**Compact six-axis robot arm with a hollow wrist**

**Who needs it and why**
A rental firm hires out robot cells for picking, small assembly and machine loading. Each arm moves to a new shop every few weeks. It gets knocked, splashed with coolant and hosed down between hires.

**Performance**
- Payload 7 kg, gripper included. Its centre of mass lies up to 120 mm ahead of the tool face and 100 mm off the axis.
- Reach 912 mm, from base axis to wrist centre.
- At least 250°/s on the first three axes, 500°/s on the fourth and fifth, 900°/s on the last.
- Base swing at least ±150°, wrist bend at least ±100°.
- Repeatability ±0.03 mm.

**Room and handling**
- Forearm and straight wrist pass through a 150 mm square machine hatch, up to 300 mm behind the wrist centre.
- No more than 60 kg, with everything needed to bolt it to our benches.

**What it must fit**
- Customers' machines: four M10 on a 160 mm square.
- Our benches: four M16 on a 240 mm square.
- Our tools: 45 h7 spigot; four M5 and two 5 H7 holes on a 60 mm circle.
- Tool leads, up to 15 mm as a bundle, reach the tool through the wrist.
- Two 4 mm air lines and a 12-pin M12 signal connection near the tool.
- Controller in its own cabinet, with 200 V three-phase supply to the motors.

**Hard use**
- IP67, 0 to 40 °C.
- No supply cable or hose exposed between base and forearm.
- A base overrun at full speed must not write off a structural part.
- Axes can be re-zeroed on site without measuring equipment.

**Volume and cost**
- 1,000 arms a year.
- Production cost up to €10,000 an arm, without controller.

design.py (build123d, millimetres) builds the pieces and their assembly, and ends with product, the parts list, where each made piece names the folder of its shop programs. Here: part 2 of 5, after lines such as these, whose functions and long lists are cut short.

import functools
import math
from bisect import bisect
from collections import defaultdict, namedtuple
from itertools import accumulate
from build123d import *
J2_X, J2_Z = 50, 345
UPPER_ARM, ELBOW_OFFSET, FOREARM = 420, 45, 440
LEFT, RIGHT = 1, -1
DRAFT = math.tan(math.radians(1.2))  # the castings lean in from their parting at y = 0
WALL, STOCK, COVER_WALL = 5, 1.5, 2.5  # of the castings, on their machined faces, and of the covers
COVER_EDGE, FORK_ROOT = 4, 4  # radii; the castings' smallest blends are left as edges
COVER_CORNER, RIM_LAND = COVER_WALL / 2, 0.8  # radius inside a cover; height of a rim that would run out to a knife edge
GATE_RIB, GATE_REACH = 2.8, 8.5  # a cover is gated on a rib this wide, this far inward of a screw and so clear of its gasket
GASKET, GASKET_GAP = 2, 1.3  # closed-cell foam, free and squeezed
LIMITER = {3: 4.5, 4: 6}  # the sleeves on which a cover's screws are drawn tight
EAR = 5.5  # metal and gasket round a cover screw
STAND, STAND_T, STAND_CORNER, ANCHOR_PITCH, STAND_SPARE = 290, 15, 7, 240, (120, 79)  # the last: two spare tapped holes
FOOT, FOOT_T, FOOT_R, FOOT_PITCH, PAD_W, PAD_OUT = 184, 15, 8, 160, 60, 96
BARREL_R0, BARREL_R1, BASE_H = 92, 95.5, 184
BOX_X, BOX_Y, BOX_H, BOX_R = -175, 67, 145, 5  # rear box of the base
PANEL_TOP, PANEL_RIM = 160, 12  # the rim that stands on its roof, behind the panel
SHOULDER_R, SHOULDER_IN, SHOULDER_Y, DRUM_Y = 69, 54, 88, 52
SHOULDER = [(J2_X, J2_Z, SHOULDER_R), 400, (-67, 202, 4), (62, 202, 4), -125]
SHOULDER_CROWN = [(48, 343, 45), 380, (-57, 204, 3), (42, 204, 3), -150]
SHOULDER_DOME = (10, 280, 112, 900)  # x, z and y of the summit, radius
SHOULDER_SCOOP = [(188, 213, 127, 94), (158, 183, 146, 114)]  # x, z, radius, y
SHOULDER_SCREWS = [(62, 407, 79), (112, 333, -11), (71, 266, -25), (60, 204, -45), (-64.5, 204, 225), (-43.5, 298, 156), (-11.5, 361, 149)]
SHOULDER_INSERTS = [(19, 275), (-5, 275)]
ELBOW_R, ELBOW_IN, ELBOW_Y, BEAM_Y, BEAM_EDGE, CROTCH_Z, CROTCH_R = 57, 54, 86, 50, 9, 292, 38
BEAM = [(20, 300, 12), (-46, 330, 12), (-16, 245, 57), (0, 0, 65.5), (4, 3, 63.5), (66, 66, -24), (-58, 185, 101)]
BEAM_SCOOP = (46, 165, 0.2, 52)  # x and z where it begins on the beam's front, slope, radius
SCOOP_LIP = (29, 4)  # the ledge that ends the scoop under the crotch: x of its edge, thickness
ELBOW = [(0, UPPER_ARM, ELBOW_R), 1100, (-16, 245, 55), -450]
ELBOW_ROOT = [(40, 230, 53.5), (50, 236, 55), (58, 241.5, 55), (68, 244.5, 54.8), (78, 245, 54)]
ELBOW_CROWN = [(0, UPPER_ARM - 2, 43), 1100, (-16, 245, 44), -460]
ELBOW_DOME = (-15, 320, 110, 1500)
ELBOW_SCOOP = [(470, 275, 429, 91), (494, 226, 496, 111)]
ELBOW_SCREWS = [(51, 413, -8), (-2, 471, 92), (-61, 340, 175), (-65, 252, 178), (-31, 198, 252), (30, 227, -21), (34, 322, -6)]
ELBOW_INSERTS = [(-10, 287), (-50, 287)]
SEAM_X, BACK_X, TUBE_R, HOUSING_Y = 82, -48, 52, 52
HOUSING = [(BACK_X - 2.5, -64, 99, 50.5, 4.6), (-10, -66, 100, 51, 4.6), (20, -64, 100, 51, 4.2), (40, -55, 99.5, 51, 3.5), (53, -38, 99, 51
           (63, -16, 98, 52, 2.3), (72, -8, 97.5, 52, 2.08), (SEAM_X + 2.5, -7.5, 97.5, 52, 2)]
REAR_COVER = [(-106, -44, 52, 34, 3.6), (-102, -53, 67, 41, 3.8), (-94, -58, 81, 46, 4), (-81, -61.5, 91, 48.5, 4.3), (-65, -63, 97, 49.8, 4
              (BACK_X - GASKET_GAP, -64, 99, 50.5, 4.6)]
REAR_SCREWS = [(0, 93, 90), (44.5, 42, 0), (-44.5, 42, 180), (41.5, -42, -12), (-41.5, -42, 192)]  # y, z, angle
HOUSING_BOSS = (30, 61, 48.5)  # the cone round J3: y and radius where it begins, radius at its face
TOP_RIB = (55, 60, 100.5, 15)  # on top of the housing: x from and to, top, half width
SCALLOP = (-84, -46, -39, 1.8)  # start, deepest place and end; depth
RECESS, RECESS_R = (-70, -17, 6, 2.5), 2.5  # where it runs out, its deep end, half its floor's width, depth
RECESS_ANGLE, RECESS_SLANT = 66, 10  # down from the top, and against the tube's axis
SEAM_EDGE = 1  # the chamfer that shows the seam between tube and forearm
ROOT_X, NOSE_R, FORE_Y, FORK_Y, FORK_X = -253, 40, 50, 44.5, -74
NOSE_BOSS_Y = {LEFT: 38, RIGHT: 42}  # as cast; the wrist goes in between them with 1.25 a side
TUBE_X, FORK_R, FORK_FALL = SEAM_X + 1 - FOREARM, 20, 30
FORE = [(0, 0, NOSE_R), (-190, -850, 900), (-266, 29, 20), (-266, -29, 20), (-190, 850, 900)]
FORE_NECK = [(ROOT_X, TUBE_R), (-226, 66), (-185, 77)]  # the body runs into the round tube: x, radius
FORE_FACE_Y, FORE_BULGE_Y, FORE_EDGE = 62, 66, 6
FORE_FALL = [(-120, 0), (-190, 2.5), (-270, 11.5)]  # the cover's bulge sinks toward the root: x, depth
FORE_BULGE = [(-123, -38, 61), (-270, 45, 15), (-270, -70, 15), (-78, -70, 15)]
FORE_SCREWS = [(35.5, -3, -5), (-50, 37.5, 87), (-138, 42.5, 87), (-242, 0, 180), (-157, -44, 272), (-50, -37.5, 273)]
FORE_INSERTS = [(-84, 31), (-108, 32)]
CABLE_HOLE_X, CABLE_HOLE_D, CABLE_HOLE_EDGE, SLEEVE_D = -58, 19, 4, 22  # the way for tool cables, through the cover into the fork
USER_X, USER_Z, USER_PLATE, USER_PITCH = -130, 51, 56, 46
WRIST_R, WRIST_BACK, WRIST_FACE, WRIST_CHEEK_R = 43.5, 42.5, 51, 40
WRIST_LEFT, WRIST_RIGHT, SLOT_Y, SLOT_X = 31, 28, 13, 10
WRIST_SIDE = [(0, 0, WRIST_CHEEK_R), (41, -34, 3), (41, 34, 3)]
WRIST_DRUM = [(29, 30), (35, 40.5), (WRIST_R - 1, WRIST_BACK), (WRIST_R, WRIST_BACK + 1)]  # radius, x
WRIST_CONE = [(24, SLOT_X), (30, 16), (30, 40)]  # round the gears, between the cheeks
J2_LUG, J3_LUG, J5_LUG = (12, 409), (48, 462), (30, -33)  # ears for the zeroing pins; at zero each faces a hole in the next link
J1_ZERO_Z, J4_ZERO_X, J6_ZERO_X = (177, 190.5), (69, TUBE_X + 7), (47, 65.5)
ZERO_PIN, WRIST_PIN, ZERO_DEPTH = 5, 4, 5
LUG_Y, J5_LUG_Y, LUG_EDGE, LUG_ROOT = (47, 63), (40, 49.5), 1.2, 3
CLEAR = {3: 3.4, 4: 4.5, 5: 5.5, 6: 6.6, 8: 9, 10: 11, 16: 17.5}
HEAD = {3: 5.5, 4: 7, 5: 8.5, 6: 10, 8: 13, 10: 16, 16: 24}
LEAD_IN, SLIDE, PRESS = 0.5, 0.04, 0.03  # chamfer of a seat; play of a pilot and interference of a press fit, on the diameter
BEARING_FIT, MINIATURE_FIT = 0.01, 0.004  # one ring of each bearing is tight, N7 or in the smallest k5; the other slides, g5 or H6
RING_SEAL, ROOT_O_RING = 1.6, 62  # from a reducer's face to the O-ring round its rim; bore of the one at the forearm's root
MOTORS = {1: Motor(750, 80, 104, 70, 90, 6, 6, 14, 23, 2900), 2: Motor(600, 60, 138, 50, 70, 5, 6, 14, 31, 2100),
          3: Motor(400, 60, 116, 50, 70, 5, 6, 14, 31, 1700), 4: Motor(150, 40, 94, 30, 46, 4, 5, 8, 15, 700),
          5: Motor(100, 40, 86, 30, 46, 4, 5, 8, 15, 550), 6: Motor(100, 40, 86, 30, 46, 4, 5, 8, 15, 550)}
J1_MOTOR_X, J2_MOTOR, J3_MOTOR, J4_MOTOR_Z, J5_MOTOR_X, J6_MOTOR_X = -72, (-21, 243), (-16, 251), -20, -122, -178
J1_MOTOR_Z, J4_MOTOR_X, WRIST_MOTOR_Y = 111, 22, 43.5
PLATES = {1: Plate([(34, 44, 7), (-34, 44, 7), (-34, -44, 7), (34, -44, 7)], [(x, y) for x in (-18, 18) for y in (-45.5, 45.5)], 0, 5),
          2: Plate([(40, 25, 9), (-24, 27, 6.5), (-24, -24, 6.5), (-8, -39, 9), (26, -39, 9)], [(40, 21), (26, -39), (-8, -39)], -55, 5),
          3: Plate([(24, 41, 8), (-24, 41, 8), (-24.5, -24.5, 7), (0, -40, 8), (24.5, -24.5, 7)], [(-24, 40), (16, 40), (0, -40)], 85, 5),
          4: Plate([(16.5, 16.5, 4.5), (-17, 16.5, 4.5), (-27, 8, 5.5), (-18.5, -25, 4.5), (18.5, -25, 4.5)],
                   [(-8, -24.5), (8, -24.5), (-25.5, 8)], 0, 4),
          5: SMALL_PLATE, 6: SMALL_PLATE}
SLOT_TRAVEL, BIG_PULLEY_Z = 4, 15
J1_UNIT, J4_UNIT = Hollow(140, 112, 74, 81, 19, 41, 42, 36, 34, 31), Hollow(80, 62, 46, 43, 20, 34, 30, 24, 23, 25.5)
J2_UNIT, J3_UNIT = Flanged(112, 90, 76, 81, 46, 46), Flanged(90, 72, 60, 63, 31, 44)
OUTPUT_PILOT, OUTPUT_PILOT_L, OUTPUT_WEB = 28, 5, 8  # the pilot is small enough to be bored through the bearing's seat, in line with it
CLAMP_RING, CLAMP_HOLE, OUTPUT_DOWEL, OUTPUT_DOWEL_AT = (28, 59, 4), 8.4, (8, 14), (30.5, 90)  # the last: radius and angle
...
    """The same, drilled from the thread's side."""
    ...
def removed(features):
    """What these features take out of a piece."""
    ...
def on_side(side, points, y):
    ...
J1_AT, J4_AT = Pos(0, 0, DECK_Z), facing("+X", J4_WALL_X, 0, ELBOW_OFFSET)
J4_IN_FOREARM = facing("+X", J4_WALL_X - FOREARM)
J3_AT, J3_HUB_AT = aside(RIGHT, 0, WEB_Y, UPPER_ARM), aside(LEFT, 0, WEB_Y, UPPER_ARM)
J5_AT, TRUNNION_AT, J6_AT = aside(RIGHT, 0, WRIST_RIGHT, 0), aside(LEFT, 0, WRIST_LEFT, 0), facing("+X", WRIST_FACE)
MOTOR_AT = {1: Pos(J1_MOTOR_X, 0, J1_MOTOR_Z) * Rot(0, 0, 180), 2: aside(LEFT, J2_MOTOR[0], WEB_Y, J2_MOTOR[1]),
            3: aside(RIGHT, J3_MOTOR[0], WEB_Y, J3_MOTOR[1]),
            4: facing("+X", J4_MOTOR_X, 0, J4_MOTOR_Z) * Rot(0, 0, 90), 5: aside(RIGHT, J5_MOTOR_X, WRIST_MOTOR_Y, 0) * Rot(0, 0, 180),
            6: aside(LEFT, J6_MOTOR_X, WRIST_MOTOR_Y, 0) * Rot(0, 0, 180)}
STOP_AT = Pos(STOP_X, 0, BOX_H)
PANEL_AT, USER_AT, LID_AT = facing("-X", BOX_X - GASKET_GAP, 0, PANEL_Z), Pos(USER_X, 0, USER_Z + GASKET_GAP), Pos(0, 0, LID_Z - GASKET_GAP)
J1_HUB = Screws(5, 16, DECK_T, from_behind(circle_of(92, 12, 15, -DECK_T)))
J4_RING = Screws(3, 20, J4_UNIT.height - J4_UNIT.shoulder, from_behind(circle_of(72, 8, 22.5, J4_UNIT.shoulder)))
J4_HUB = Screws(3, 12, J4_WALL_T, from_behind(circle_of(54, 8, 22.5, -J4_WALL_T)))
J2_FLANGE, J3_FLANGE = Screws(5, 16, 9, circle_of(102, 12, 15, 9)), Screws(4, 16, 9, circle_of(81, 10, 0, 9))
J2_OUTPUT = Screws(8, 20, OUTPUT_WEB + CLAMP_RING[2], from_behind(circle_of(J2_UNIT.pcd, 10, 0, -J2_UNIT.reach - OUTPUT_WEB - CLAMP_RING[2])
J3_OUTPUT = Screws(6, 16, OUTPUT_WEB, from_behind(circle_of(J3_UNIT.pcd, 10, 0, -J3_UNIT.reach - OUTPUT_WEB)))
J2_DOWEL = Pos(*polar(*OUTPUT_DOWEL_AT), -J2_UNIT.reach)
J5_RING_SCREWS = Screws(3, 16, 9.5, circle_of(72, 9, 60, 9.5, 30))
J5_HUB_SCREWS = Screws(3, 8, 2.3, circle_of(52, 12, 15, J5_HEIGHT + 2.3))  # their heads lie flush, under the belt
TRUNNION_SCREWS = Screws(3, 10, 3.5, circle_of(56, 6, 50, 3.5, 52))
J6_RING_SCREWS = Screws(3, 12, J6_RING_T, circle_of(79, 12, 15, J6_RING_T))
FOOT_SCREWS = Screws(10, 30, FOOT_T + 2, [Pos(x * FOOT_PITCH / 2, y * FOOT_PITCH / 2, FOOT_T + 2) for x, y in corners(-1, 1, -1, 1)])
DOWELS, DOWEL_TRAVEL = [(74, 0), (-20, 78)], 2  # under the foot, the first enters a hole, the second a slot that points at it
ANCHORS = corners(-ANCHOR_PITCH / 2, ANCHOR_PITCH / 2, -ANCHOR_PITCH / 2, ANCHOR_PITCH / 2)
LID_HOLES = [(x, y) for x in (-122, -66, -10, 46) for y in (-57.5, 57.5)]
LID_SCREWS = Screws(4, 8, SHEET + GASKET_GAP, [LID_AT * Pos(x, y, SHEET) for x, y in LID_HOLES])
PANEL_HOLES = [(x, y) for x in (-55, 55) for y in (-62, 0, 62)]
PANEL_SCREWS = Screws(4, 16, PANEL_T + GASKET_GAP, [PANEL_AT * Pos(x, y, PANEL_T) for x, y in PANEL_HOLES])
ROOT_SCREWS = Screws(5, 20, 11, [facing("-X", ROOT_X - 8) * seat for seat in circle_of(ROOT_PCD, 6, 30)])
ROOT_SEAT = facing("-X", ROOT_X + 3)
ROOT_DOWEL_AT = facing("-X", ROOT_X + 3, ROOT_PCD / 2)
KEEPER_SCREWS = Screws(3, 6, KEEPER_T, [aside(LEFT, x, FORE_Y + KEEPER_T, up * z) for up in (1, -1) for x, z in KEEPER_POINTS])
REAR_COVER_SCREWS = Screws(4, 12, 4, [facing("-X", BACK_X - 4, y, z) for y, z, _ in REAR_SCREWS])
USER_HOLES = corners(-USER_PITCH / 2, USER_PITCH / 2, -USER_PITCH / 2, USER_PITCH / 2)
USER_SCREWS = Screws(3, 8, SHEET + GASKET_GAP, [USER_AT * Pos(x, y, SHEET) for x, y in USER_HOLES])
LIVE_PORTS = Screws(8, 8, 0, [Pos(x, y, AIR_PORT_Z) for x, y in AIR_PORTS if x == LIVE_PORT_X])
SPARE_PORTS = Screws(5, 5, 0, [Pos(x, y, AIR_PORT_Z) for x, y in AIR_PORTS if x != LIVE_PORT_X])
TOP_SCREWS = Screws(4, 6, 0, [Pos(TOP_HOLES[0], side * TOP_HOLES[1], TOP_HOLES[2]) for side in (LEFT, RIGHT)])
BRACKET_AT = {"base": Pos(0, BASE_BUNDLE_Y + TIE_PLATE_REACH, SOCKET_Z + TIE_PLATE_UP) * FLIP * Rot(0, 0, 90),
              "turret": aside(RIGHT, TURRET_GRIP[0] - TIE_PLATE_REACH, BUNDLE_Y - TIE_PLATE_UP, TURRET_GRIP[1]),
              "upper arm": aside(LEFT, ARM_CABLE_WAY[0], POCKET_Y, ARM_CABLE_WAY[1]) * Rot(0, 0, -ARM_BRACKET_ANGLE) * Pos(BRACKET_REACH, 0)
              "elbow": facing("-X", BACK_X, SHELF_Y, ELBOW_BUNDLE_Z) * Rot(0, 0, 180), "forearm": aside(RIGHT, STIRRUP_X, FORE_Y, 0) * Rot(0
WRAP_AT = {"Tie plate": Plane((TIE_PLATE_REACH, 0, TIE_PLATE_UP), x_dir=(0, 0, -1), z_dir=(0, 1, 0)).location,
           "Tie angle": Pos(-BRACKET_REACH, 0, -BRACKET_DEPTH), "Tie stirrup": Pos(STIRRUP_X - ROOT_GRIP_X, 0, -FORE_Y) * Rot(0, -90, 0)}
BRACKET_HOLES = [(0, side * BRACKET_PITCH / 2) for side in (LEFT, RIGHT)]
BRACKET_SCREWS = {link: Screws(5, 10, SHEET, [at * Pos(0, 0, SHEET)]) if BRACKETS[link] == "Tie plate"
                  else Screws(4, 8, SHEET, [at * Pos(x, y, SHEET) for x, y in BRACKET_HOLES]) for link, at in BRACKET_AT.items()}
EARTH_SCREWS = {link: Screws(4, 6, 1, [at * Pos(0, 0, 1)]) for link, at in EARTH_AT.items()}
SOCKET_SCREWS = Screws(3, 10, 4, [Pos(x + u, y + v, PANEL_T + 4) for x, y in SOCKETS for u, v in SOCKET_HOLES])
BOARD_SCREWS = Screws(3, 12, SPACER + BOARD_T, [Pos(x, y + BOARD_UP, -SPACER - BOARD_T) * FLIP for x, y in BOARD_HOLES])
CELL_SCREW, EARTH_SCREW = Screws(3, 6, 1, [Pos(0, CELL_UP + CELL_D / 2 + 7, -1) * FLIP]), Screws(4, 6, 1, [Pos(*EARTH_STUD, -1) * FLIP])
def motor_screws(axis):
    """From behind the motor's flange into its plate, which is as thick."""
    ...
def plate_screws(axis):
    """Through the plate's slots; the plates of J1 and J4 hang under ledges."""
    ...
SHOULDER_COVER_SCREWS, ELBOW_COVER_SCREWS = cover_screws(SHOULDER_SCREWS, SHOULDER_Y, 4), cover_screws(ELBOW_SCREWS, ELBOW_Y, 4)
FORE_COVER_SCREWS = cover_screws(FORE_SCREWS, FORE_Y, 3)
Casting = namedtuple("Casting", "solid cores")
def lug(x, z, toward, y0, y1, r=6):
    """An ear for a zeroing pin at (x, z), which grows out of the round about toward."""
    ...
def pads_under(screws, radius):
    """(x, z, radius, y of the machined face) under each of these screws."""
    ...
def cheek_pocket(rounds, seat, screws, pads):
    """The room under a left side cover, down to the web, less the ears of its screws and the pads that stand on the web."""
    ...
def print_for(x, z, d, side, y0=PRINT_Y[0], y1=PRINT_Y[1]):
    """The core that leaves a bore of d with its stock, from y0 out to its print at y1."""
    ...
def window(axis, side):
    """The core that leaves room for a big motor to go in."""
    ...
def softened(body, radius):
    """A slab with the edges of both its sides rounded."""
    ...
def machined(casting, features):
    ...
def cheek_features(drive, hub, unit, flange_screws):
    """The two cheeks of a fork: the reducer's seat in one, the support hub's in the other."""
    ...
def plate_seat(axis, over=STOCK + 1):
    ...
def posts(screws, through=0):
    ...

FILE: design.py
@functools.cache
def base_casting():
    half, top, ledge = FOOT / 2, BASE_H + STOCK, J1_MOTOR_Z + MOTORS[1].flange
    with BuildPart() as foot:
        add(plan([(half + DRAFT * half, 0), (half, half), (-half, half), (-half - DRAFT * half, 0), (-half, -half), (half, -half)], -5, 25, FOOT_R))
        add(slab(pad(-120, 120, -1, FOOT_T + 1.1, 2), -half - 5, half + 5), mode=Mode.INTERSECT)
        # locating pads at the front and on both sides
        add(slab(pad(FOOT_PITCH / 2, PAD_OUT + STOCK, 1, FOOT_T, 1.5), -PAD_W / 2, PAD_W / 2))
        add(slab(pad(-PAD_W / 2, PAD_W / 2, -0.8, FOOT_T, 1.5), -PAD_OUT - STOCK, PAD_OUT + STOCK))
    with BuildPart() as solid:
        add(spun([(0, 1), (BARREL_R0 + 1.2, 1), (BARREL_R0 + 1.2, FOOT_T + 3), (BARREL_R0, FOOT_T + 6), (BARREL_R1, top + 3), (0, top + 3)],
                 Rot(0, 0, 180)))
        add(slab(pad(-110, 110, top - 0.4, top + 20, 3), -100, 100, draft=-DRAFT), mode=Mode.SUBTRACT)
        add(foot.part)
        rim_x, rim_z = BOX_X + PANEL_RIM, PANEL_TOP - BOX_R
        add(slab([(-40, BOX_H - BOX_R, BOX_R), (rim_x + BOX_R, BOX_H + BOX_R, -BOX_R), (rim_x - BOX_R, rim_z, BOX_R),
                  (BOX_X + BOX_R - 1.2, rim_z, BOX_R), (BOX_X + 0.8, 0.8, 2), (-40, 0.8, 2)], -BOX_Y, BOX_Y))
    deck, inside, rear, bore = DECK_Z - DECK_T - STOCK, BOX_Y - WALL, BOX_X + REAR_WALL, BARREL_R1 - BARREL_WALL
    (x0, x1, y), pilot, mouth, seal = LID_OPENING, J1_UNIT.pilot / 2 - STOCK, J1_UNIT.ring / 2 + 2 - STOCK, J1_SEAL[1] / 2 - STOCK
    post, seat = BRACKET_AT["base"].position, BASE_H - J1_SEAL[2] + STOCK
    with BuildPart() as room:
        # the barrel under the deck, and the rear box
        add(spun([(0, FOOT_T + 1), (BARREL_R0 - 10, FOOT_T + 1), (BARREL_R0 - 6, FOOT_T + 5), (bore, deck - 4), (bore - 4, deck), (0, deck)]))
        add(plan(corners(rear, -30, -inside, inside), FOOT_T + 1.2, deck - 0.2, 5))
        add(plan(corners(rear + 0.2, x0 + 9, 3 - y, y - 3), LID_Z + WALL, 25, 5))
        # less the boss of the stop with its rib, the motor's ledges, and the arms for the harness's bracket and the earth screw
        add(hoop(0, STOP_BOSS / 2, -STOP_SEAT - STOP_FLOOR, 0).moved(STOP_AT), mode=Mode.SUBTRACT)
        add(block(STOP_X - STOP_RIB / 2, STOP_X + STOP_RIB / 2, -BOX_Y, BOX_Y, BOX_H - STOP_SEAT - 2, BOX_H), mode=Mode.SUBTRACT)
        add(both(plan(corners(J1_MOTOR_X + J1_LEDGE[0], J1_MOTOR_X + J1_LEDGE[1], J1_LEDGE[2], 90), ledge - STOCK, ledge + LEDGE_T, 5)),
            mode=Mode.SUBTRACT)
        add(both(plan(corners(-6, 6, -BARREL_R1, post.Y + 6), post.Z + 2.5, post.Z + 9, 5)), mode=Mode.SUBTRACT)
        add(both(hoop(0, 5.5, -STOCK, 5).moved(Pos(post))), mode=Mode.SUBTRACT)
        # prints through the lid's and the panel's openings; the lower one forms the flat sole
        add(plan(corners(x0, x1, -y, y), -5, 25, 8))
        add(slab(pad(BOX_X - 15, half + 15, -20, -1.15, 2), -half - 12, half + 12, draft=0))
        add(plan(corners(-PANEL_WINDOW[0] / 2, PANEL_WINDOW[0] / 2, -PANEL_WINDOW[1] / 2, PANEL_WINDOW[1] / 2), -15, 18, 6).moved(PANEL_AT))
        # the reducer's room over the deck, and the seal's seat
        add(spun([(0, deck - 2), (pilot, deck - 2), (pilot, DECK_Z + STOCK), (bore - 3, DECK_Z + STOCK), (bore, DECK_Z + 5),
                  (bore, BASE_H - 20), (bore - 4, BASE_H - 16),
                  (mouth, BASE_H - 16), (mouth, seat), (seal, seat + 1), (seal, top + 20), (0, top + 20)]))
    return Casting(solid.part, [room.part])


def base_features():
    top, pads, x0, x1, y = Pos(0, 0, BASE_H), Pos(0, 0, FOOT_T + 2.5) * FLIP, *LID
    hole, slot = (Vector(point) for point in DOWELS)
    return [Flat(FLIP, pad(BOX_X - 25, 120, -120, 120, 12), 5), Flat(Pos(0, 0, LID_Z) * FLIP, pad(x0 - 1, x1 + 1, -y - 1, y + 1, 6.5), LID_Z + 0.5),
            *tapped(LID_SCREWS),
            *(Flat(pads * Rot(0, 0, angle), pad(PAD_OUT, PAD_OUT + 30, -PAD_W / 2 - 12, PAD_W / 2 + 12, 11), FOOT_T + 3) for angle in (0, 90, 270)),
            *(Sweep(Pos(x, y) * Rot(0, 0, math.copysign(90, y)) * FLIP, 80, FOOT_T) for x, y in corners(-83, 83, -BOX_Y - 42, BOX_Y + 42)),
            *(Drill(Pos(seat.position.X, seat.position.Y, 0) * FLIP, CLEAR[10], FOOT_T + 2, 0.5) for seat in FOOT_SCREWS.seats),
            Ream(Pos(hole) * FLIP, 8, 10, 0.5), Slot(Plane(slot, x_dir=hole - slot, z_dir=(0, 0, -1)).location, 8, 10, DOWEL_TRAVEL),
            Flat(MOTOR_AT[1] * Pos(0, 0, MOTORS[1].flange) * FLIP, pad(-44, 44, -52.5, 52.5, 10.2)), *tapped(plate_screws(1), LEDGE_T),
            *posts(BRACKET_SCREWS["base"], 9), *posts(EARTH_SCREWS["base"], 9), Ream(aside(RIGHT, 0, BARREL_R1, J1_ZERO_Z[0]), ZERO_PIN, ZERO_DEPTH),
            Bore(top, 2 * BARREL_R1 + 8, 0, over=5), Bore(top, J1_SEAL[1], J1_SEAL[2], True), Bore(top, J1_UNIT.ring + 4, BASE_H - DECK_Z),
            Bore(J1_AT, J1_UNIT.pilot, DECK_T + STOCK + 0.5, True), Under(J1_AT, 104, DECK_T), *passed_back(moved(J1_HUB, J1_AT)),
            Bore(STOP_AT, STOP_SEAT_D + 6, 0), Bore(STOP_AT, STOP_SEAT_D, STOP_SEAT, True),
            Flat(facing("-X", BOX_X, 0, PANEL_Z), pad(-BOX_Y - 22, BOX_Y + 22, -PANEL_Z - 22, PANEL_TOP - PANEL_Z + 22, 12), 5),
            *tapped(PANEL_SCREWS)]


def make_base():
    return machined(base_casting(), base_features())


def scoop(grown=0):
    x, z, slope, radius = BEAM_SCOOP
    return Solid.make_cylinder(radius + grown, 190, Plane((x + radius, 0, z), x_dir=(1, 0, slope), z_dir=(-slope, 0, 1)))


def output_recess(side, unit):
    """The die's boss that leaves the reducer's seat in a link between two cheeks."""
    face, body = WEB_Y - unit.reach + STOCK, unit.body / 2 + 1 - STOCK
    return peg(0, 0, (side * face, body - 2.5), (side * (face + 1.5), body - 1), (side * 60, body))


def bearing_print(side):
    """The core that leaves the bearing's seat in its other side."""
    seat = SUPPORT_BEARING[1] / 2 - STOCK
    return peg(0, 0, (side * (SUPPORT_Y - 4), seat - 3), (side * (SUPPORT_Y + STOCK), seat - 3), (side * (SUPPORT_Y + STOCK + 0.5), seat),
               (side * 75, seat - 0.5))


def held_features(side, unit, screws, half):
    """Their machining; the link is twice half wide."""
    drive, support, face = aside(side, 0, half, 0), aside(-side, 0, half, 0), WEB_Y - unit.reach
    return [Bore(drive, unit.body + 2, half - face), Bore(aside(side, 0, face, 0), OUTPUT_PILOT, OUTPUT_WEB + STOCK + 0.5, True),
            *(hole._replace(depth=OUTPUT_WEB + STOCK + 0.5) for hole in passed_back(moved(screws, aside(side, 0, WEB_Y, 0)))),
            Bore(aside(side, 0, face - OUTPUT_WEB, 0) * FLIP, unit.pcd + HEAD[screws.size] + 1, 0, over=7),
            Bore(support, SUPPORT_SEAL[1], SUPPORT_SEAL[2], True),
            Bore(aside(-side, 0, half - SUPPORT_SEAL[2], 0), SUPPORT_BEARING[1] - 2 * BEARING_FIT, half - SUPPORT_SEAL[2] - SUPPORT_Y, True)]


def elbow_gap(wall=0):
    """The room between the upper arm's cheeks."""
    return plan(corners(-ELBOW_IN - wall, ELBOW_IN + wall, CROTCH_Z - wall, UPPER_ARM + 120), -90, 75, CROTCH_R + wall).moved(facing("+X"))


@functools.cache
def upper_arm_casting():
    face, x = ELBOW_Y + STOCK, ELBOW[2][0]
    drive_pads = [(0, UPPER_ARM, J3_UNIT.flange / 2, WEB_Y), *pads_under(plate_screws(3), PLATE_BOSS)]
    hub_pads = [(0, UPPER_ARM, HUB_FLANGE / 2, WEB_Y), *pads_under(EARTH_SCREWS["upper arm"], 6)]
    with BuildPart() as solid:
        # beam, drum, and the block of the fork with its blends and zeroing ear
        add(softened(slab(BEAM, -BEAM_Y, BEAM_Y), BEAM_EDGE))
        add(peg(0, 0, (-DRUM_Y - STOCK, SHOULDER_R + 0.4), (0, SHOULDER_R + 1.5), (DRUM_Y + STOCK, SHOULDER_R + 0.4)))
        add(slab(ELBOW, -face, face))
        add(both(Solid.make_loft([Wire.make_circle(radius, Plane((x, y, up), x_dir=(0, 0, 1), z_dir=(0, 1, 0))) for y, up, radius in ELBOW_ROOT])))
        add(softened(lug(*J3_LUG, (0, UPPER_ARM), *LUG_Y), LUG_EDGE))
        fillet(edges(Select.NEW), LUG_ROOT)
        # the rooms under the covers, and the seat of the J2 reducer
        add(cheek_pocket(ELBOW, ELBOW_Y, ELBOW_SCREWS, hub_pads), mode=Mode.SUBTRACT)
        add(flipped(cheek_pocket(ELBOW, ELBOW_Y, ELBOW_SCREWS, drive_pads)), mode=Mode.SUBTRACT)
        add([*both(slab(ARM_RECESS, ELBOW_IN + WALL + 1, POCKET_Y + 1.5, -3, -0.5)), output_recess(LEFT, J2_UNIT)], mode=Mode.SUBTRACT)
    with BuildPart() as fork:
        add(elbow_gap())
        add(block(-100, 100, -60, 60, UPPER_ARM + 75, UPPER_ARM + 130), mode=Mode.SUBTRACT)
        add(scoop())
        add(block(0, SCOOP_LIP[0], -BEAM_Y + BEAM_EDGE, BEAM_Y - BEAM_EDGE, CROTCH_Z - SCOOP_LIP[1], CROTCH_Z + 20).cut(elbow_gap()),
            mode=Mode.SUBTRACT)
        add([print_for(0, UPPER_ARM, J3_UNIT.body, RIGHT), print_for(0, UPPER_ARM, HUB_PILOT, LEFT)])
    web = WEB_Y - J2_UNIT.reach - OUTPUT_WEB - STOCK
    with BuildPart() as room:
        # one room from the drum up to the crotch
        add(softened(slab(BEAM, WALL - BEAM_Y, BEAM_Y - WALL, WALL), 4))
        add(peg(0, 0, (-DRUM_Y + 6, SHOULDER_R - 7), (-DRUM_Y + 9, SHOULDER_R - 4), (DRUM_Y - 9, SHOULDER_R - 4), (DRUM_Y - 6, SHOULDER_R - 7)))
        add(slab(ELBOW, -ELBOW_IN - 1, ELBOW_IN + 1, WALL + 0.5, 0))
        add([block(-100, 100, -60, 60, CROTCH_Z + 14, 500), elbow_gap(WALL), scoop(WALL)], mode=Mode.SUBTRACT)
        # less the bosses of the zeroing hole, the reducer and the bearing
        add(peg(J2_LUG[0] - J2_X, J2_LUG[1] - J2_Z, (BEAM_Y - ZERO_DEPTH - 4, 5), (BEAM_Y, 7)), mode=Mode.SUBTRACT)
        add(peg(0, 0, (web, J2_UNIT.body / 2 + 4), (web + 3, J2_UNIT.body / 2 + 7), (60, J2_UNIT.body / 2 + 7)), mode=Mode.SUBTRACT)
        add(peg(0, 0, (3 - SUPPORT_Y, SUPPORT_SEAL[1] / 2 + 3), (-SUPPORT_Y, SUPPORT_SEAL[1] / 2 + 6), (-60, SUPPORT_SEAL[1] / 2 + 6)),
            mode=Mode.SUBTRACT)
        # prints through the bearing's seat, the motor's window and the harness's way
        add(bearing_print(RIGHT))
        add(window(3, RIGHT))
        add(peg(*ARM_CABLE_WAY, (PRINT_Y[0], ARM_CABLE_D / 2 + 0.3), (PRINT_Y[1], ARM_CABLE_D / 2 - 0.4)))
    return Casting(solid.part, [fork.part, room.part])


def tooling_holes():
    """Through the web under the left cover; the casting is screwed down by them while it is milled."""
    return [Drill(seat, CLEAR[6], POCKET_Y - ELBOW_IN, 0.5) for seat in on_side(LEFT, ARM_TOOLING, POCKET_Y)]


def upper_arm_features():
    return [*(Flat(aside(side, 0, ELBOW_Y, 335), pad(-100, 85, -170, 170, 12)) for side in (LEFT, RIGHT)), *tapped(ELBOW_COVER_SCREWS),
            *cheek_features(J3_AT, J3_HUB_AT, J3_UNIT, J3_FLANGE), plate_seat(3), *tapped(plate_screws(3), WEB_Y - ELBOW_IN),
            *tapped(BRACKET_SCREWS["upper arm"], POCKET_Y - ELBOW_IN), *posts(EARTH_SCREWS["upper arm"]), *tooling_holes(),
            Bore(aside(LEFT, ARM_WINDOW[0], POCKET_Y, ARM_WINDOW[1]), ARM_WINDOW[2], POCKET_Y - ELBOW_IN),
            Ream(aside(LEFT, J3_LUG[0], LUG_Y[1], J3_LUG[1]), ZERO_PIN, 11),
            Ream(aside(LEFT, J2_LUG[0] - J2_X, BEAM_Y, J2_LUG[1] - J2_Z), ZERO_PIN, ZERO_DEPTH),
            *(Bore(aside(side, 0, DRUM_Y, 0), 2 * SHOULDER_R + 6, 0) for side in (LEFT, RIGHT)), *held_features(LEFT, J2_UNIT, J2_OUTPUT, DRUM_Y),
            Ream(aside(LEFT, 0, WEB_Y, 0) * J2_DOWEL, OUTPUT_DOWEL[0], OUTPUT_WEB + STOCK + 1, 0.5)]


def make_upper_arm():
    return machined(upper_arm_casting(), upper_arm_features())


def rear_ears(x0, x1, radius):
    """Round the rear cover's screws, out to the wall."""
    return [Solid.extrude(flat_face([(y, z, radius), (y + polar(7, angle)[0], z + polar(7, angle)[1], radius + 2)]),
                          (0, 0, x1 - x0)).moved(facing("+X", x0))
            for y, z, angle in REAR_SCREWS]


@functools.cache
def housing_casting():
    wall, ledge = J4_WALL_X - J4_WALL_T - STOCK, J4_MOTOR_X + MOTORS[4].flange - STOCK
    with BuildPart() as solid:
        add(flowing(HOUSING))
        add(both(peg(0, 0, HOUSING_BOSS[:2], (HOUSING_Y + STOCK, HOUSING_BOSS[2]))))
        add(softened(slab(pad(*TOP_RIB[:2], TOP_RIB[2] - 10, TOP_RIB[2], 2), -TOP_RIB[3], TOP_RIB[3]), LUG_EDGE))
        # draft on both end faces, and the seat of the J3 reducer
        add([slab(pad(-90, BACK_X - 1, -100, 130, 5), -60, 60, draft=-DRAFT), slab(pad(SEAM_X + 1, 120, -100, 130, 5), -60, 60, draft=-DRAFT)],
            mode=Mode.SUBTRACT)
        add(output_recess(RIGHT, J3_UNIT), mode=Mode.SUBTRACT)
    with BuildPart() as room:
        rows = [(BACK_X - 20, *HOUSING[0][1:]), *HOUSING[1:5]]
        add(flowing([(x, z0 + WALL + max(x, 0) / 12, z1 - WALL, half - WALL, n) for x, z0, z1, half, n in rows], 9))
        # less the J4 wall, the ears of the cover's screws, the shelf of the harness's bracket, the bosses, and the motor's ledges
        add(block(wall, 70, -60, 60, -80, 110), mode=Mode.SUBTRACT)
        add(rear_ears(BACK_X - 5, BACK_X + 15, EAR - 0.3), mode=Mode.SUBTRACT)
        add(plan(corners(SHELF_Y - 5, 60, ELBOW_EARTH_Z - 5, ELBOW_BUNDLE_Z + BRACKET_PITCH), BACK_X - 5, BACK_X + 13, 4).moved(facing("+X")),
            mode=Mode.SUBTRACT)
        add([hoop(0, 5, -13, 0).moved(seat) for seat in TOP_SCREWS.seats], mode=Mode.SUBTRACT)
        add(peg(0, 0, (SUPPORT_Y - 3, SUPPORT_SEAL[1] / 2 + 2), (SUPPORT_Y, SUPPORT_SEAL[1] / 2 + 5), (60, SUPPORT_SEAL[1] / 2 + 5)),
            mode=Mode.SUBTRACT)
        web = WEB_Y - J3_UNIT.reach - OUTPUT_WEB - STOCK
        add(peg(0, 0, (-web, J3_UNIT.output / 2 - 1), (-web - 6.5, J3_UNIT.body / 2 + 6), (-60, J3_UNIT.body / 2 + 6)), mode=Mode.SUBTRACT)
        add([plan(corners(*sizes), ledge, 50, 4).moved(facing("+X")) for sizes in J4_LEDGES], mode=Mode.SUBTRACT)
        # prints through the bearing's seat and the J4 bore
        add(bearing_print(LEFT))
        pilot, ring = J4_UNIT.pilot / 2 - STOCK, J4_UNIT.ring / 2 + 1 - STOCK
        add(spun([(0, -15), (pilot, -15), (pilot, STOCK), (ring, STOCK), (ring, 50), (0, 50)], J4_AT))
    return Casting(solid.part, [room.part])


def housing_features():
    mouth, plate = facing("+X", SEAM_X, 0, ELBOW_OFFSET), MOTOR_AT[4] * Pos(0, 0, MOTORS[4].flange) * FLIP
    return [*(Bore(aside(side, 0, HOUSING_Y, 0), 104, 0) for side in (LEFT, RIGHT)), *held_features(RIGHT, J3_UNIT, J3_OUTPUT, HOUSING_Y),
            Ream(aside(LEFT, J3_LUG[0], HOUSING_Y, J3_LUG[1] - UPPER_ARM), ZERO_PIN, ZERO_DEPTH),
            Bore(mouth, 2 * TUBE_R + 8, 0), Bore(mouth, J4_SEAL[1], J4_SEAL[2], True), Bore(mouth, J4_UNIT.ring + 2, SEAM_X - J4_WALL_X),
            Bore(J4_AT, J4_UNIT.pilot, J4_WALL_T + 0.5, True), *passed_back(moved(J4_HUB, J4_AT)),
            Flat(facing("-X", BACK_X), pad(-75, 75, -90, 122, 12)), *tapped(REAR_COVER_SCREWS), Bore(J4_AT * Pos(0, 0, -J4_WALL_T) * FLIP, 60, 0),
            Flat(plate, [(15.5, 21.4, 8.5), (-15.5, 21.4, 8.5), (-26, -2, 8.5), (-26, -12, 8.5), (15.5, -15, 8.5)]), *tapped(plate_screws(4)),
            *tapped(BRACKET_SCREWS["elbow"]), *tapped(EARTH_SCREWS["elbow"]), *tapped(TOP_SCREWS),
            Ream(aside(RIGHT, J4_ZERO_X[0], HOUSING_Y, ELBOW_OFFSET), ZERO_PIN, ZERO_DEPTH)]


def make_elbow_housing():
    return machined(housing_casting(), housing_features())

@functools.cache
def extension_casting():
    start, deepest, end, depth = SCALLOP
    wedge = Solid.make_loft([Wire.make_polygon([(ROOT_X + x, y, TUBE_R + up - DRAFT * abs(y))
                                                for x, up in ((2 * start - deepest, depth), (deepest, -depth), (2 * end - deepest, depth))])
                             for y in (-20, 0, 20)], ruled=True)
    start, end, half, depth = RECESS
    floor = Pos(ROOT_X + end, 0, TUBE_R - depth) * Rot(0, 0, RECESS_SLANT) * Rot(0, math.degrees(math.atan2(depth, end - start)), 0)
    with BuildPart() as recess:
        extrude(flat_face(pad(start - end - 10, 0, -half, half, RECESS_R)), 4, dir=(0, 0, 1), taper=-40)
    along, x1, neck = facing("+X") * Rot(0, 0, 90), ROOT_X - ROOT_SCREWS.grip + 3 - STOCK, TUBE_R - SEAM_EDGE - 0.3
    with BuildPart() as solid:
        add(spun([(0, TUBE_X - 5), (TUBE_R, TUBE_X - 5), (TUBE_R, ROOT_X - SEAM_EDGE), (neck, ROOT_X + 0.3), (neck, ROOT_X + 8), (0, ROOT_X + 8)],
                 along))
        add(slab(pad(TUBE_X - 1, ROOT_X + 4, -70, 70, 5), -60, 60), mode=Mode.INTERSECT)
        add([wedge, wedge.rotate(Axis.X, 180), *both(recess.part.moved(Rot(-RECESS_ANGLE, 0, 0) * floor))], mode=Mode.SUBTRACT)
    room = spun([(0, TUBE_X - 20), (TUBE_MOUTH / 2, TUBE_X - 20), (TUBE_MOUTH / 2, TUBE_X + 14), (TUBE_R - 10, TUBE_X + 14),
                 (TUBE_R - 6, TUBE_X + 18),
                 (TUBE_R - 7, x1 - 4), (TUBE_R - 11, x1), (ROOT_BORE / 2, x1), (ROOT_BORE / 2, ROOT_X + 25), (0, ROOT_X + 25)], along)
    return Casting(solid.part, [room])


def extension_features():
    back, front = facing("-X", TUBE_X), facing("+X", ROOT_X + 3)
    return [Bore(back, 2 * TUBE_R + 6, 0), Bore(back, J4_UNIT.ring, J4_WALL_X + J4_UNIT.height - FOREARM - TUBE_X, True),
            *tapped(moved(J4_RING, J4_IN_FOREARM)),
            Bore(facing("-X", ROOT_X + 3 - ROOT_SCREWS.grip), 62, 0), Bore(front, 2 * TUBE_R + 6, 0),
            Land(front, ROOT_PILOT - SLIDE, 3 + ROOT_RELIEF, 2 * TUBE_R + 6), *passed_back(ROOT_SCREWS),
            Ream(ROOT_DOWEL_AT * FLIP, ROOT_DOWEL[0], ROOT_DOWEL[1] / 2 + 0.5), Ream(aside(RIGHT, J4_ZERO_X[1], TUBE_R, 0), ZERO_PIN, ZERO_DEPTH)]


def make_extension():
    return machined(extension_casting(), extension_features())


def fore_neck(inset=0.0, x0=ROOT_X):
    """The round that the forearm and its covers run into at their root."""
    arc = [(r - 1.1 * inset, 0, x) for x, r in FORE_NECK]
    rest = Wire.make_polygon([arc[-1], (90, 0, 60), (0, 0, 60), (0, 0, ROOT_X - 3), (arc[0][0] - 1.5, 0, ROOT_X - 3), arc[0]], close=False)
    return Solid.revolve(Face(Wire([Edge.make_three_point_arc(*arc), *rest.edges()])), 360,
                         Axis.Z).moved(facing("+X") * Rot(0, 0, 90)) & block(x0, 70, -99, 99, -99, 99)


def fork_gap(wall=0):
    """The room in which the wrist swings; its root falls back above and below."""
    return Solid.make_loft([plan(corners(x - wall, 80, -FORK_Y - wall, FORK_Y + wall), z, z + 1,
                                 FORK_R + wall).faces().sort_by(Axis.Z)[0].outer_wire()
                            for x, z in ((FORK_X - FORK_FALL, -70), (FORK_X, -20), (FORK_X, 20), (FORK_X - FORK_FALL, 70))], ruled=True)


@functools.cache
def forearm_casting():
    face, out, half, (x0, x1, high) = FORE_Y + STOCK, FORE_Y + 15, USER_PLATE / 2 + 1, WRIST_MOTOR_WINDOW
    with BuildPart() as solid:
        # a crowned body that runs into the round tube
        add(Solid.make_loft([outline(FORE, y, inset) for y, inset in ((-face, 0.1), (0, -3.5), (face, 0.1))]))
        add(fore_neck(0, ROOT_X - 2.5), mode=Mode.INTERSECT)
        add(slab(pad(-290, ROOT_X - 1, -90, 90, 5), -60, 60, draft=-DRAFT), mode=Mode.SUBTRACT)
        # zeroing ear, and the pad of the user plate
        add(lug(*J5_LUG, (0, 0), *J5_LUG_Y, 4.5))
        add(slab(pad(USER_X - half, USER_X + half, 38, USER_Z + 1, 2), -half, half))
    with BuildPart() as fork:
        add(fork_gap())
        add([peg(0, 0, (side * y, NOSE_R - 1), (side * (FORK_Y + 1), NOSE_R - 0.5)) for side, y in NOSE_BOSS_Y.items()], mode=Mode.SUBTRACT)
        add([print_for(0, 0, J5_SEAL[1], LEFT, WRIST_RIGHT, out), print_for(0, 0, J5_PULLEY_HOLE, RIGHT, WRIST_RIGHT, out),
             print_for(0, 0, J5_HUB, RIGHT, WRIST_RIGHT, WRIST_RIGHT + J5_HEIGHT - STOCK)])
    with BuildPart() as room:
        add(slab(FORE, -ROOM_Y, ROOM_Y, 3.5, 0))
        add(plan(corners(ROOT_X + 3 + ROOT_WALL, FORK_X, -ROOM_Y + 0.2, ROOM_Y - 0.2), -60, 60, 4), mode=Mode.INTERSECT)
        add(fore_neck(WALL), mode=Mode.INTERSECT)
        add(fork_gap(WALL + 1), mode=Mode.SUBTRACT)
        # less the bosses that keep the user plate's holes blind
        add([hoop(0, 4.5, -10, 0).moved(Pos(USER_X + x, y, USER_Z)) for x, y in USER_HOLES], mode=Mode.SUBTRACT)
        # prints through the motors' windows, the root and the user plate's hole
        add(slab(pad(x0, x1, -high, high, 3), -out, out, draft=0))
        add(spun([(0, -20), (ROOT_PILOT / 2 - STOCK, -20), (ROOT_PILOT / 2 - STOCK, STOCK), (ROOT_BORE / 2, STOCK), (ROOT_BORE / 2, 20), (0, 20)],
                 facing("+X", ROOT_X)))
        add(hoop(0, USER_HOLE_D / 2, -20, 15).moved(USER_AT))
    return Casting(solid.part, [fork.part, room.part])


def forearm_features():
    back, shoulder, hub_screws = facing("-X", ROOT_X), FORE_Y - WRIST_BEARING[2], moved(J5_HUB_SCREWS, J5_AT)
    return [*(Flat(aside(side, 0, FORE_Y, 0), pad(ROOT_X - 22, 65, -75, 75, 12)) for side in (LEFT, RIGHT)),
            *tapped(FORE_COVER_SCREWS, FORE_Y - NOSE_BOSS_Y[RIGHT]),
            *(feature for axis in (5, 6)
              for feature in (plate_seat(axis, FORE_Y - WRIST_MOTOR_Y + 0.5), *tapped(plate_screws(axis), WRIST_MOTOR_Y - ROOM_Y))),
            *(Bore(aside(side, CABLE_HOLE_X, FORE_Y, 0), SLEEVE_D + 0.4, FORE_Y - ROOM_Y) for side in (LEFT, RIGHT)),
            Bore(aside(LEFT, 0, FORE_Y, 0), WRIST_BEARING[1] - WARM_FIT, FORE_Y - shoulder, True), *tapped(KEEPER_SCREWS),
            Bore(aside(LEFT, 0, shoulder, 0), J5_SEAL[1], J5_SEAL[2] + 0.5, True),
            Bore(facing("+Y", 0, -NOSE_BOSS_Y[RIGHT]), J5_HUB, WRIST_RIGHT + J5_HEIGHT - NOSE_BOSS_Y[RIGHT], True),
            Bore(aside(RIGHT, 0, FORE_Y, 0), J5_PULLEY_HOLE, 6), *(Bore(seat, 6.5, 0) for seat in hub_screws.seats), *passed(hub_screws),
            Ream(aside(LEFT, J5_LUG[0], J5_LUG_Y[1], J5_LUG[1]), WRIST_PIN, 7),
            Bore(back, 2 * TUBE_R + 8, 0), Bore(back, ROOT_PILOT, 3, True), Groove(ROOT_SEAT, ROOT_O_RING), *tapped(ROOT_SCREWS, ROOT_WALL),
            Ream(ROOT_DOWEL_AT, ROOT_DOWEL[0], ROOT_DOWEL[1] / 2), *tapped(EARTH_SCREWS["forearm"]), *tapped(BRACKET_SCREWS["forearm"]),
            Flat(Pos(USER_X, 0, USER_Z), pad(-USER_PLATE / 2 - 3, USER_PLATE / 2 + 3, -USER_PLATE / 2 - 3, USER_PLATE / 2 + 3, 4.5), 4),
            *tapped(USER_SCREWS),
            *(feature for ports, d in ((SPARE_PORTS, 9.5), (LIVE_PORTS, 12.5))
              for feature in (*(Bore(seat, d, 0, over=3) for seat in ports.seats), *tapped(ports, 7)))]


def make_forearm():
    return machined(forearm_casting(), forearm_features())


@functools.cache
def wrist_casting():
    along, room = facing("+X") * Rot(0, 0, 90), MITRE_ROOM / 2 - STOCK
    with BuildPart() as solid:
        add(slab(WRIST_SIDE, -WRIST_RIGHT - STOCK, WRIST_LEFT + STOCK))
        add(spun([(0, WRIST_DRUM[0][1]), *WRIST_DRUM, (WRIST_R, WRIST_FACE + 4), (0, WRIST_FACE + 4)], along))
        add(slab(pad(WRIST_FACE + 1, 80, -60, 60, 5), -50, 50, draft=-DRAFT), mode=Mode.SUBTRACT)
    with BuildPart() as slot:
        add(slab(pad(-55, 32, -55, 55, 6), -SLOT_Y, SLOT_Y))
        add(spun([(0, SLOT_X), *WRIST_CONE, (0, WRIST_CONE[-1][1])], along), mode=Mode.SUBTRACT)
    body, floor = J6_BODY / 2 - STOCK, WRIST_FACE - J6_DEPTH + STOCK
    with BuildPart() as gears:
        add(spun([(0, GEAR_FLOOR + STOCK), (room, GEAR_FLOOR + STOCK), (room, floor), (body, floor), (body, 70), (0, 70)], along))
        add(peg(0, 0, (GEAR_FLOOR + STOCK, room - 0.4), (48, room - 0.8)))
        add(hoop(0, WRIST_TUBE_END / 2 - STOCK, SLOT_X, 30).moved(along))
    return Casting(solid.part, [slot.part, gears.part])


def wrist_features():
    cheek = pad(-55, WRIST_BACK - 2.5, -55, 55, 6.5)
    return [Flat(J5_AT, cheek, 8), Bore(J5_AT, J5_SPIGOT, J5_SPIGOT_L + 0.5, True),
            *(tap._replace(drilled=WRIST_RIGHT - SLOT_Y + 0.3) for tap in tapped(moved(J5_RING_SCREWS, J5_AT))),
            Flat(TRUNNION_AT, cheek, 5), Bore(TRUNNION_AT, MITRE_ROOM, WRIST_LEFT - GEAR_FLOOR, True), *tapped(moved(TRUNNION_SCREWS, TRUNNION_AT)),
            Ream(aside(LEFT, J5_LUG[0], WRIST_LEFT, J5_LUG[1]), WRIST_PIN, ZERO_DEPTH),
            Ream(aside(RIGHT, J6_ZERO_X[0], WRIST_R, 0), WRIST_PIN, ZERO_DEPTH),
            Bore(J6_AT, 2 * WRIST_R + 6, 0), Bore(J6_AT, J6_BODY, J6_DEPTH + 0.5, True), Bore(J6_AT, MITRE_ROOM, WRIST_FACE - GEAR_FLOOR),
            *tapped(moved(J6_RING_SCREWS, J6_AT)),
            Bore(facing("+X", GEAR_FLOOR), WRIST_TUBE_END, GEAR_FLOOR - SLOT_X + 0.5, True)]


def make_wrist_body():
    return machined(wrist_casting(), wrist_features())


# ---------------------------------------------------------------- outer bodies of the covers; with a wall, the room inside
def domed(rim, crown, seat, dome, scoop, wall, blend=0):
    """A bevelled, domed cover with a scoop along its front, on the seat at y; blend rounds the scoop's edges."""
    x, z, top, radius = dome
    y0, y1 = seat + GASKET_GAP, top + 0.8
    with BuildPart() as body:
        add(Solid.make_loft([outline(between(rim, crown, share), y - 0.2 * bool(wall), wall * lean)
                             for y, share, lean in ((y0, 0, 1), ((y0 + y1) / 2, 0.35, 1.2), (y1, 1, 1.5))]))
        add(Solid.make_sphere(radius - wall, Plane((x, top - radius, z))), mode=Mode.INTERSECT)
        fillet(faces().filter_by(GeomType.SPHERE).edges(), COVER_EDGE - wall)
        add(Solid.make_loft([Wire.make_circle(r + wall / 4, Plane((cx, y - wall, cz), x_dir=(1, 0, 0), z_dir=(0, 1, 0))) for cx, cz, r, y in scoop],
                            ruled=True), mode=Mode.SUBTRACT)
        if blend:
            fillet(edges(Select.NEW), blend)
    return body.part


@functools.cache
def shoulder_cover_body(wall=0):
    return domed(SHOULDER, SHOULDER_CROWN, SHOULDER_Y, SHOULDER_DOME, SHOULDER_SCOOP, wall)


@functools.cache
def elbow_cover_body(wall=0):
    return domed(ELBOW, ELBOW_CROWN, ELBOW_Y, ELBOW_DOME, ELBOW_SCOOP, wall, COVER_CORNER * bool(wall))


def forearm_cushion(top, wall, grown=0):
    """The forearm cover's curved sides, rounded into a flat face at y = top."""
    y0 = FORE_Y + GASKET_GAP - 0.2 * bool(wall)
    with BuildPart() as cushion:
        add(Solid.make_loft([outline(FORE, y, inset + wall - grown) for y, inset in ((y0, 0), (y0 + 8, 2.4), (y0 + 16, 8.5))]))
        split(bisect_by=Plane.XZ.offset(-top))
        fillet(faces().sort_by(Axis.Y)[-1].edges(), FORE_EDGE - wall)
    return cushion.part


@functools.cache
def forearm_cover_body(wall=0):
    face, top = FORE_FACE_Y - wall, FORE_BULGE_Y - wall
    crest = [(x, top - depth) for x, depth in FORE_FALL]
    with BuildSketch() as fall:
        with BuildLine():
            ThreePointArc(*crest)
            Polyline(crest[-1], (crest[-1][0], 0), (2 * NOSE_R, 0), (2 * NOSE_R, top), crest[0])
        make_face()
    with BuildPart() as relief:
        add(block(-300, 70, face - 5, 80, -110, 70))
        add(forearm_cushion(face, wall, 0.2), mode=Mode.SUBTRACT)
        add(Solid.make_loft([outline(FORE_BULGE, y, inset + wall / 4) for y, inset in ((face - 6, -18), (top + 0.5, 13.5))], ruled=True),
            mode=Mode.SUBTRACT)
    with BuildPart() as neck:
        add(fore_neck(wall))
        if not wall:
            under_rim = neck.part.split(Plane.XZ.offset(0.1 - FORE_Y - GASKET_GAP), Keep.TOP).faces().sort_by(Axis.Y)[-1]
            extrude(under_rim, RIM_LAND + 0.1)
    with BuildPart() as body:
        add(forearm_cushion(top + 0.2, wall))
        extrude(fall.sketch, 70, both=True, mode=Mode.INTERSECT)
        add(neck.part, mode=Mode.INTERSECT)
        add(relief.part, mode=Mode.SUBTRACT)
    return body.part


@functools.cache
def rear_cover_body(wall=0):
    last = len(REAR_COVER) - 1
    return flowing([(x + (0.2 * bool(wall) if k == last else wall * (1 - k / last) ** 2),
                     *(v + way * wall * (0.5 + 0.5 * min(k / 2, 1)) for v, way in zip(sizes, (1, -1, -1))), n)
                    for k, (x, *sizes, n) in enumerate(REAR_COVER)], 10)


# ---------------------------------------------------------------- moulded covers and their gaskets
def notch(seat, angle, radius, z0, z1=70):
    """A groove that runs outward from a screw, and widens away from the seat."""
    rounds = [(0, 0, radius), (*polar(22, angle), radius + 1)]
    return Solid.make_loft([flat_face(rounds, -1.5 * DRAFT * z).outer_wire().moved(seat * Pos(0, 0, z)) for z in (z0, z1)], ruled=True)


def gate_beside(screws, places, k, turn=0):
    """The foot of the gate's rib, on the rim's plane inward of this screw; x looks at the screw."""
    return screws.seats[k] * Rot(0, 0, turn - places[k][2]) * Pos(-GATE_REACH, 0, GASKET_GAP - screws.grip)


SHOULDER_GATE, ELBOW_GATE = gate_beside(SHOULDER_COVER_SCREWS, SHOULDER_SCREWS, 5), gate_beside(ELBOW_COVER_SCREWS, ELBOW_SCREWS, 6)
REAR_GATE = gate_beside(REAR_COVER_SCREWS, REAR_SCREWS, 0, 180)


def gate_rib(gate):
    return Solid.make_loft([oblong(0, GATE_REACH, (GATE_RIB + DRAFT * z) / 2, z) for z in (-1, 70)], ruled=True).moved(gate)


def cover(body, screws, angles, inserts=(), sleeves=(), gate=None):
    """A shell with a sunk seat for each screw, a boss for each insert, sleeves (wall, lip, bore) that pass through it, and a rib for its gate."""
    radius, hole, seats = HEAD[screws.size] / 2 + 0.9, LIMITER[screws.size] / 2, list(zip(screws.seats, angles))
    bosses = [spun([(0, -INSERT_L - 2.6), (4, -INSERT_L - 2.6), (4.3, -1), (0, -1)], at) for at in inserts]
    with BuildPart() as room:
        add(body(COVER_WALL))
        for solid in [notch(seat, angle, radius + 2.2, -screws.grip - 1) for seat, angle in seats] + bosses:
            add(solid, mode=Mode.SUBTRACT)
        for outer, *_ in sleeves:
            add(outer, mode=Mode.SUBTRACT)
            fillet(edges(Select.NEW).sort_by(Axis.Y)[-1], COVER_CORNER)
        if gate:
            add(gate_rib(gate), mode=Mode.SUBTRACT)
    with BuildPart() as shell:
        add(body())
        for at in inserts:
            add(spun([(0, -2), (5.5, -2), (4.2, 0), (0, 0)], at))
        add(room.part, mode=Mode.SUBTRACT)
        for _, lip, _ in sleeves:
            add(lip)
        for seat, angle in seats:
            add(notch(seat, angle, radius, 0), mode=Mode.SUBTRACT)
        add([spun([(0, -6), (hole, -6), (hole, 1), (0, 1)], seat) for seat, _ in seats] + [bore for *_, bore in sleeves], mode=Mode.SUBTRACT)
        for at in inserts:
            add(spun([(0, -INSERT_L - 1), (INSERT_D / 2, -INSERT_L - 1), (INSERT_D / 2, 1), (0, 1)], at), mode=Mode.SUBTRACT)
    return shell.part


def on_dome(points, dome, side=LEFT):
    x0, z0, top, radius = dome
    return [aside(side, x, round(top + 0.7 - ((x - x0) ** 2 + (z - z0) ** 2) / (2 * radius), 1), z) for x, z in points]


def sided(shape, side):
    with BuildPart() as piece:
        add(shape)
        if side == RIGHT:
            mirror(about=Plane.XZ, mode=Mode.REPLACE)
    return piece.part


@functools.cache
def left_shoulder_cover():
    return cover(shoulder_cover_body, SHOULDER_COVER_SCREWS, [-angle for *_, angle in SHOULDER_SCREWS], on_dome(SHOULDER_INSERTS, SHOULDER_DOME),
                 gate=SHOULDER_GATE)


@functools.cache
def left_elbow_cover():
    return cover(elbow_cover_body, ELBOW_COVER_SCREWS, [-angle for *_, angle in ELBOW_SCREWS], on_dome(ELBOW_INSERTS, ELBOW_DOME), gate=ELBOW_GATE)


@functools.cache
def left_forearm_cover():
    r, face = CABLE_HOLE_D / 2, FORE_FACE_Y
    with BuildPart() as bore:
        with BuildSketch(Plane.XZ):
            Polygon((0, FORE_Y - 3), (r, FORE_Y - 3), (r + 0.7, face + 0.2), (r + 5, face + 0.2), (r + 5, face + 1), (0, face + 1), align=None)
            fillet(vertices().sort_by_distance((r, face))[0], CABLE_HOLE_EDGE)
        revolve(axis=Axis.Z)
    sleeve = (peg(CABLE_HOLE_X, 0, (FORE_Y, r + 3.8), (face, r + 4.1)),
              peg(CABLE_HOLE_X, 0, (FORE_Y - 2, SLEEVE_D / 2 - 0.05), (FORE_Y + 2, SLEEVE_D / 2)),
              bore.part.moved(aside(LEFT, CABLE_HOLE_X, 0, 0)))
    return cover(forearm_cover_body, FORE_COVER_SCREWS, [-angle for *_, angle in FORE_SCREWS], on_side(LEFT, FORE_INSERTS, face + 0.5), [sleeve])


def make_shoulder_cover(side):
    return sided(left_shoulder_cover(), side)


def make_elbow_cover(side):
    return sided(left_elbow_cover(), side)


def make_forearm_cover(side):
    return sided(left_forearm_cover(), side)


def make_rear_cover():
    return cover(rear_cover_body, REAR_COVER_SCREWS, [180 - angle for *_, angle in REAR_SCREWS], gate=REAR_GATE)


def gasket(outer, inner, holes=(), size=4):
    """A frame between two outlines, with an ear round each hole (x, y, the angle toward the rim). The holes stretch over the limiters."""
    with BuildPart() as sheet:
        with BuildSketch():
            add(inner)
            for x, y, *angle in holes:
                if angle:
                    ear = CLEAR[size] / 2 + 3.1
                    add(flat_face([(x, y, ear), (x + polar(7, *angle)[0], y + polar(7, *angle)[1], ear + 2)]), mode=Mode.SUBTRACT)
            opening = faces()
            add(outer, mode=Mode.REPLACE)
            add(opening, mode=Mode.SUBTRACT)
            with Locations([hole[:2] for hole in holes]):
                Circle(CLEAR[size] / 2, mode=Mode.SUBTRACT)
        extrude(amount=GASKET)
    return sheet.part


def make_shoulder_gasket():
    return gasket(flat_face(SHOULDER, 0.3), flat_face(SHOULDER, WALL - 0.3), SHOULDER_SCREWS)


def make_elbow_gasket():
    return gasket(flat_face(ELBOW, 0.3), flat_face(ELBOW, WALL - 0.3), ELBOW_SCREWS)


def make_forearm_gasket():
    rims = [(Face(outline(FORE, FORE_Y + GASKET_GAP, inset)) & fore_neck(inset / 3, ROOT_X + inset)).face() for inset in (0.3, WALL - 0.5)]
    return gasket(*(rim.moved(Pos(0, -FORE_Y - GASKET_GAP, 0)).transform_shape(Plane.XZ.forward_transform) for rim in rims), FORE_SCREWS, 3)


def make_rear_gasket():
    _, z0, z1, half, n = REAR_COVER[-1]
    return gasket(*(Face(section(0, z0 + inset, z1 - inset, half - inset, n)).transform_shape(Plane.YZ.forward_transform)
                    for inset in (0.3, WALL - 0.3)), REAR_SCREWS)


def centred(width, height, radius):
    return pad(-width / 2, width / 2, -height / 2, height / 2, radius)


LID_OUTLINE, PANEL_OUTLINE, USER_OUTLINE = pad(LID[0], LID[1], -LID[2], LID[2], 6), centred(*PANEL, 5), centred(USER_PLATE, USER_PLATE, 4)


def make_lid_gasket():
    return gasket(flat_face(LID_OUTLINE), flat_face(pad(LID_OPENING[0] + 1, LID_OPENING[1] - 1, 1 - LID_OPENING[2], LID_OPENING[2] - 1, 8)),
                  LID_HOLES)


def make_panel_gasket():
    return gasket(flat_face(PANEL_OUTLINE), flat_face(centred(*PANEL_WINDOW, 6)), PANEL_HOLES)


def make_user_gasket():
    return gasket(flat_face(USER_OUTLINE), flat_face(centred(USER_HOLE_D + 2, USER_HOLE_D + 2, USER_HOLE_D / 2)), USER_HOLES, 3)


def make_sleeve_gasket():
    """Its bore is a little small, so that it stays on the sleeve while the cover is fitted."""
    with BuildPart() as ring:
        with BuildSketch():
            Circle(SLEEVE_D / 2 + 2.6)
            Circle(SLEEVE_D / 2 - 0.35, mode=Mode.SUBTRACT)
        extrude(amount=GASKET)
    return ring.part


# ---------------------------------------------------------------- pieces from sheet and plate
def plate(outline_face, thickness, holes=(), features=()):
    """A flat piece with holes (points, diameter) that are cut with its outline, and features that are machined."""
    with BuildPart() as piece:
        with BuildSketch():
            add(outline_face)
            for points, d in holes:
                with Locations(points):
                    Circle(d / 2, mode=Mode.SUBTRACT)
        extrude(amount=thickness)
        if features:
            add(removed(features), mode=Mode.SUBTRACT)
    return piece.part


def stand_features():
    spares = Screws(8, 0, 0, [Pos(STAND_SPARE[0], side * STAND_SPARE[1], STAND_T) for side in (LEFT, RIGHT)])
    return [*tapped(moved(FOOT_SCREWS, Pos(0, 0, STAND_T)), STAND_T), *tapped(spares, STAND_T), *(Ream(Pos(x, y, STAND_T), 8, 10) for x, y in DOWELS)]


def make_stand_plate(machining=True):
    with BuildSketch() as square:
        Rectangle(STAND, STAND)
        chamfer(square.vertices(), STAND_CORNER)
    return plate(square.sketch, STAND_T, [(ANCHORS, CLEAR[16])], stand_features() * machining)


def make_lid():
    return plate(flat_face(LID_OUTLINE), SHEET, [(LID_HOLES, LIMITER[4] + 0.3)])


def panel_features():
    holes = [Drill(Pos(x, y, PANEL_T), LIMITER[4] + 0.3, PANEL_T + 0.5) for x, y in PANEL_HOLES]
    return holes + [tap for screws in (SOCKET_SCREWS, BOARD_SCREWS, CELL_SCREW, EARTH_SCREW) for tap in tapped(screws)]


def make_panel(machining=True):
    return plate(flat_face(PANEL_OUTLINE), PANEL_T, [(SOCKETS, SOCKET_D), (UNIONS, UNION_D + 0.3)], panel_features() * machining)


def make_user_plate():
    return plate(flat_face(USER_OUTLINE), SHEET, [(USER_HOLES, LIMITER[3] + 0.3), ([(0, 0)], USER_SOCKET_D + 0.3)])


def motor_plate_features(axis):
    motor = MOTORS[axis]
    return [Bore(FLIP, motor.pilot, motor.flange + 0.5, True), *tapped(motor_screws(axis), motor.flange)]


def make_motor_plate(axis, machining=True):
    """The slots let the motor slide to tension its belt."""
    motor, spec = MOTORS[axis], PLATES[axis]
    with BuildSketch() as blank:
        add(flat_face(spec.rounds))
        with Locations(spec.slots):
            SlotCenterToCenter(SLOT_TRAVEL, CLEAR[spec.screw], rotation=spec.angle, mode=Mode.SUBTRACT)
    return plate(blank.sketch, motor.flange, [([(0, 0)], motor.pilot - 0.6)], motor_plate_features(axis) * machining)


def tie_slots():
    """Where the ties pass a tongue that runs along x; at its edges they are notches."""
    with BuildSketch() as slots:
        with GridLocations(TIE_PITCH, TONGUE_W, 2, 2):
            SlotOverall(*TIE_SLOT)
    return slots.sketch


def make_tie_plate():
    with BuildSketch() as blank:
        add(flat_face(pad(-6, TIE_PLATE_REACH + TONGUE_W / 2, -TONGUE_END, TONGUE_END, 1.5)))
        add(tie_slots().moved(Pos(TIE_PLATE_REACH, 0) * Rot(0, 0, 90)), mode=Mode.SUBTRACT)
    return plate(blank.sketch, SHEET, [([(0, 0)], CLEAR[5])])


def bracket_foot():
    """The end of a bent bracket that is screwed down."""
    with BuildSketch() as foot:
        SlotCenterToCenter(BRACKET_PITCH, 9, rotation=90)
        with Locations(BRACKET_HOLES):
            Circle(CLEAR[4] / 2, mode=Mode.SUBTRACT)
    return foot.sketch


def bracket_line(name):
    """The middle of a bent bracket's strip, (x, z) from its foot to the end of its tongue."""
    leg, (x, _, z) = (WRAP_D + SHEET) / 2 - BRACKET_REACH, WRAP_AT[name].position
    shelf = z + (WRAP_D + SHEET) / 2
    return [(-3, SHEET / 2), (leg, SHEET / 2), *([(leg, z - TONGUE_END)] if name == "Tie angle" else [(leg, shelf), (x + TONGUE_END, shelf)])]
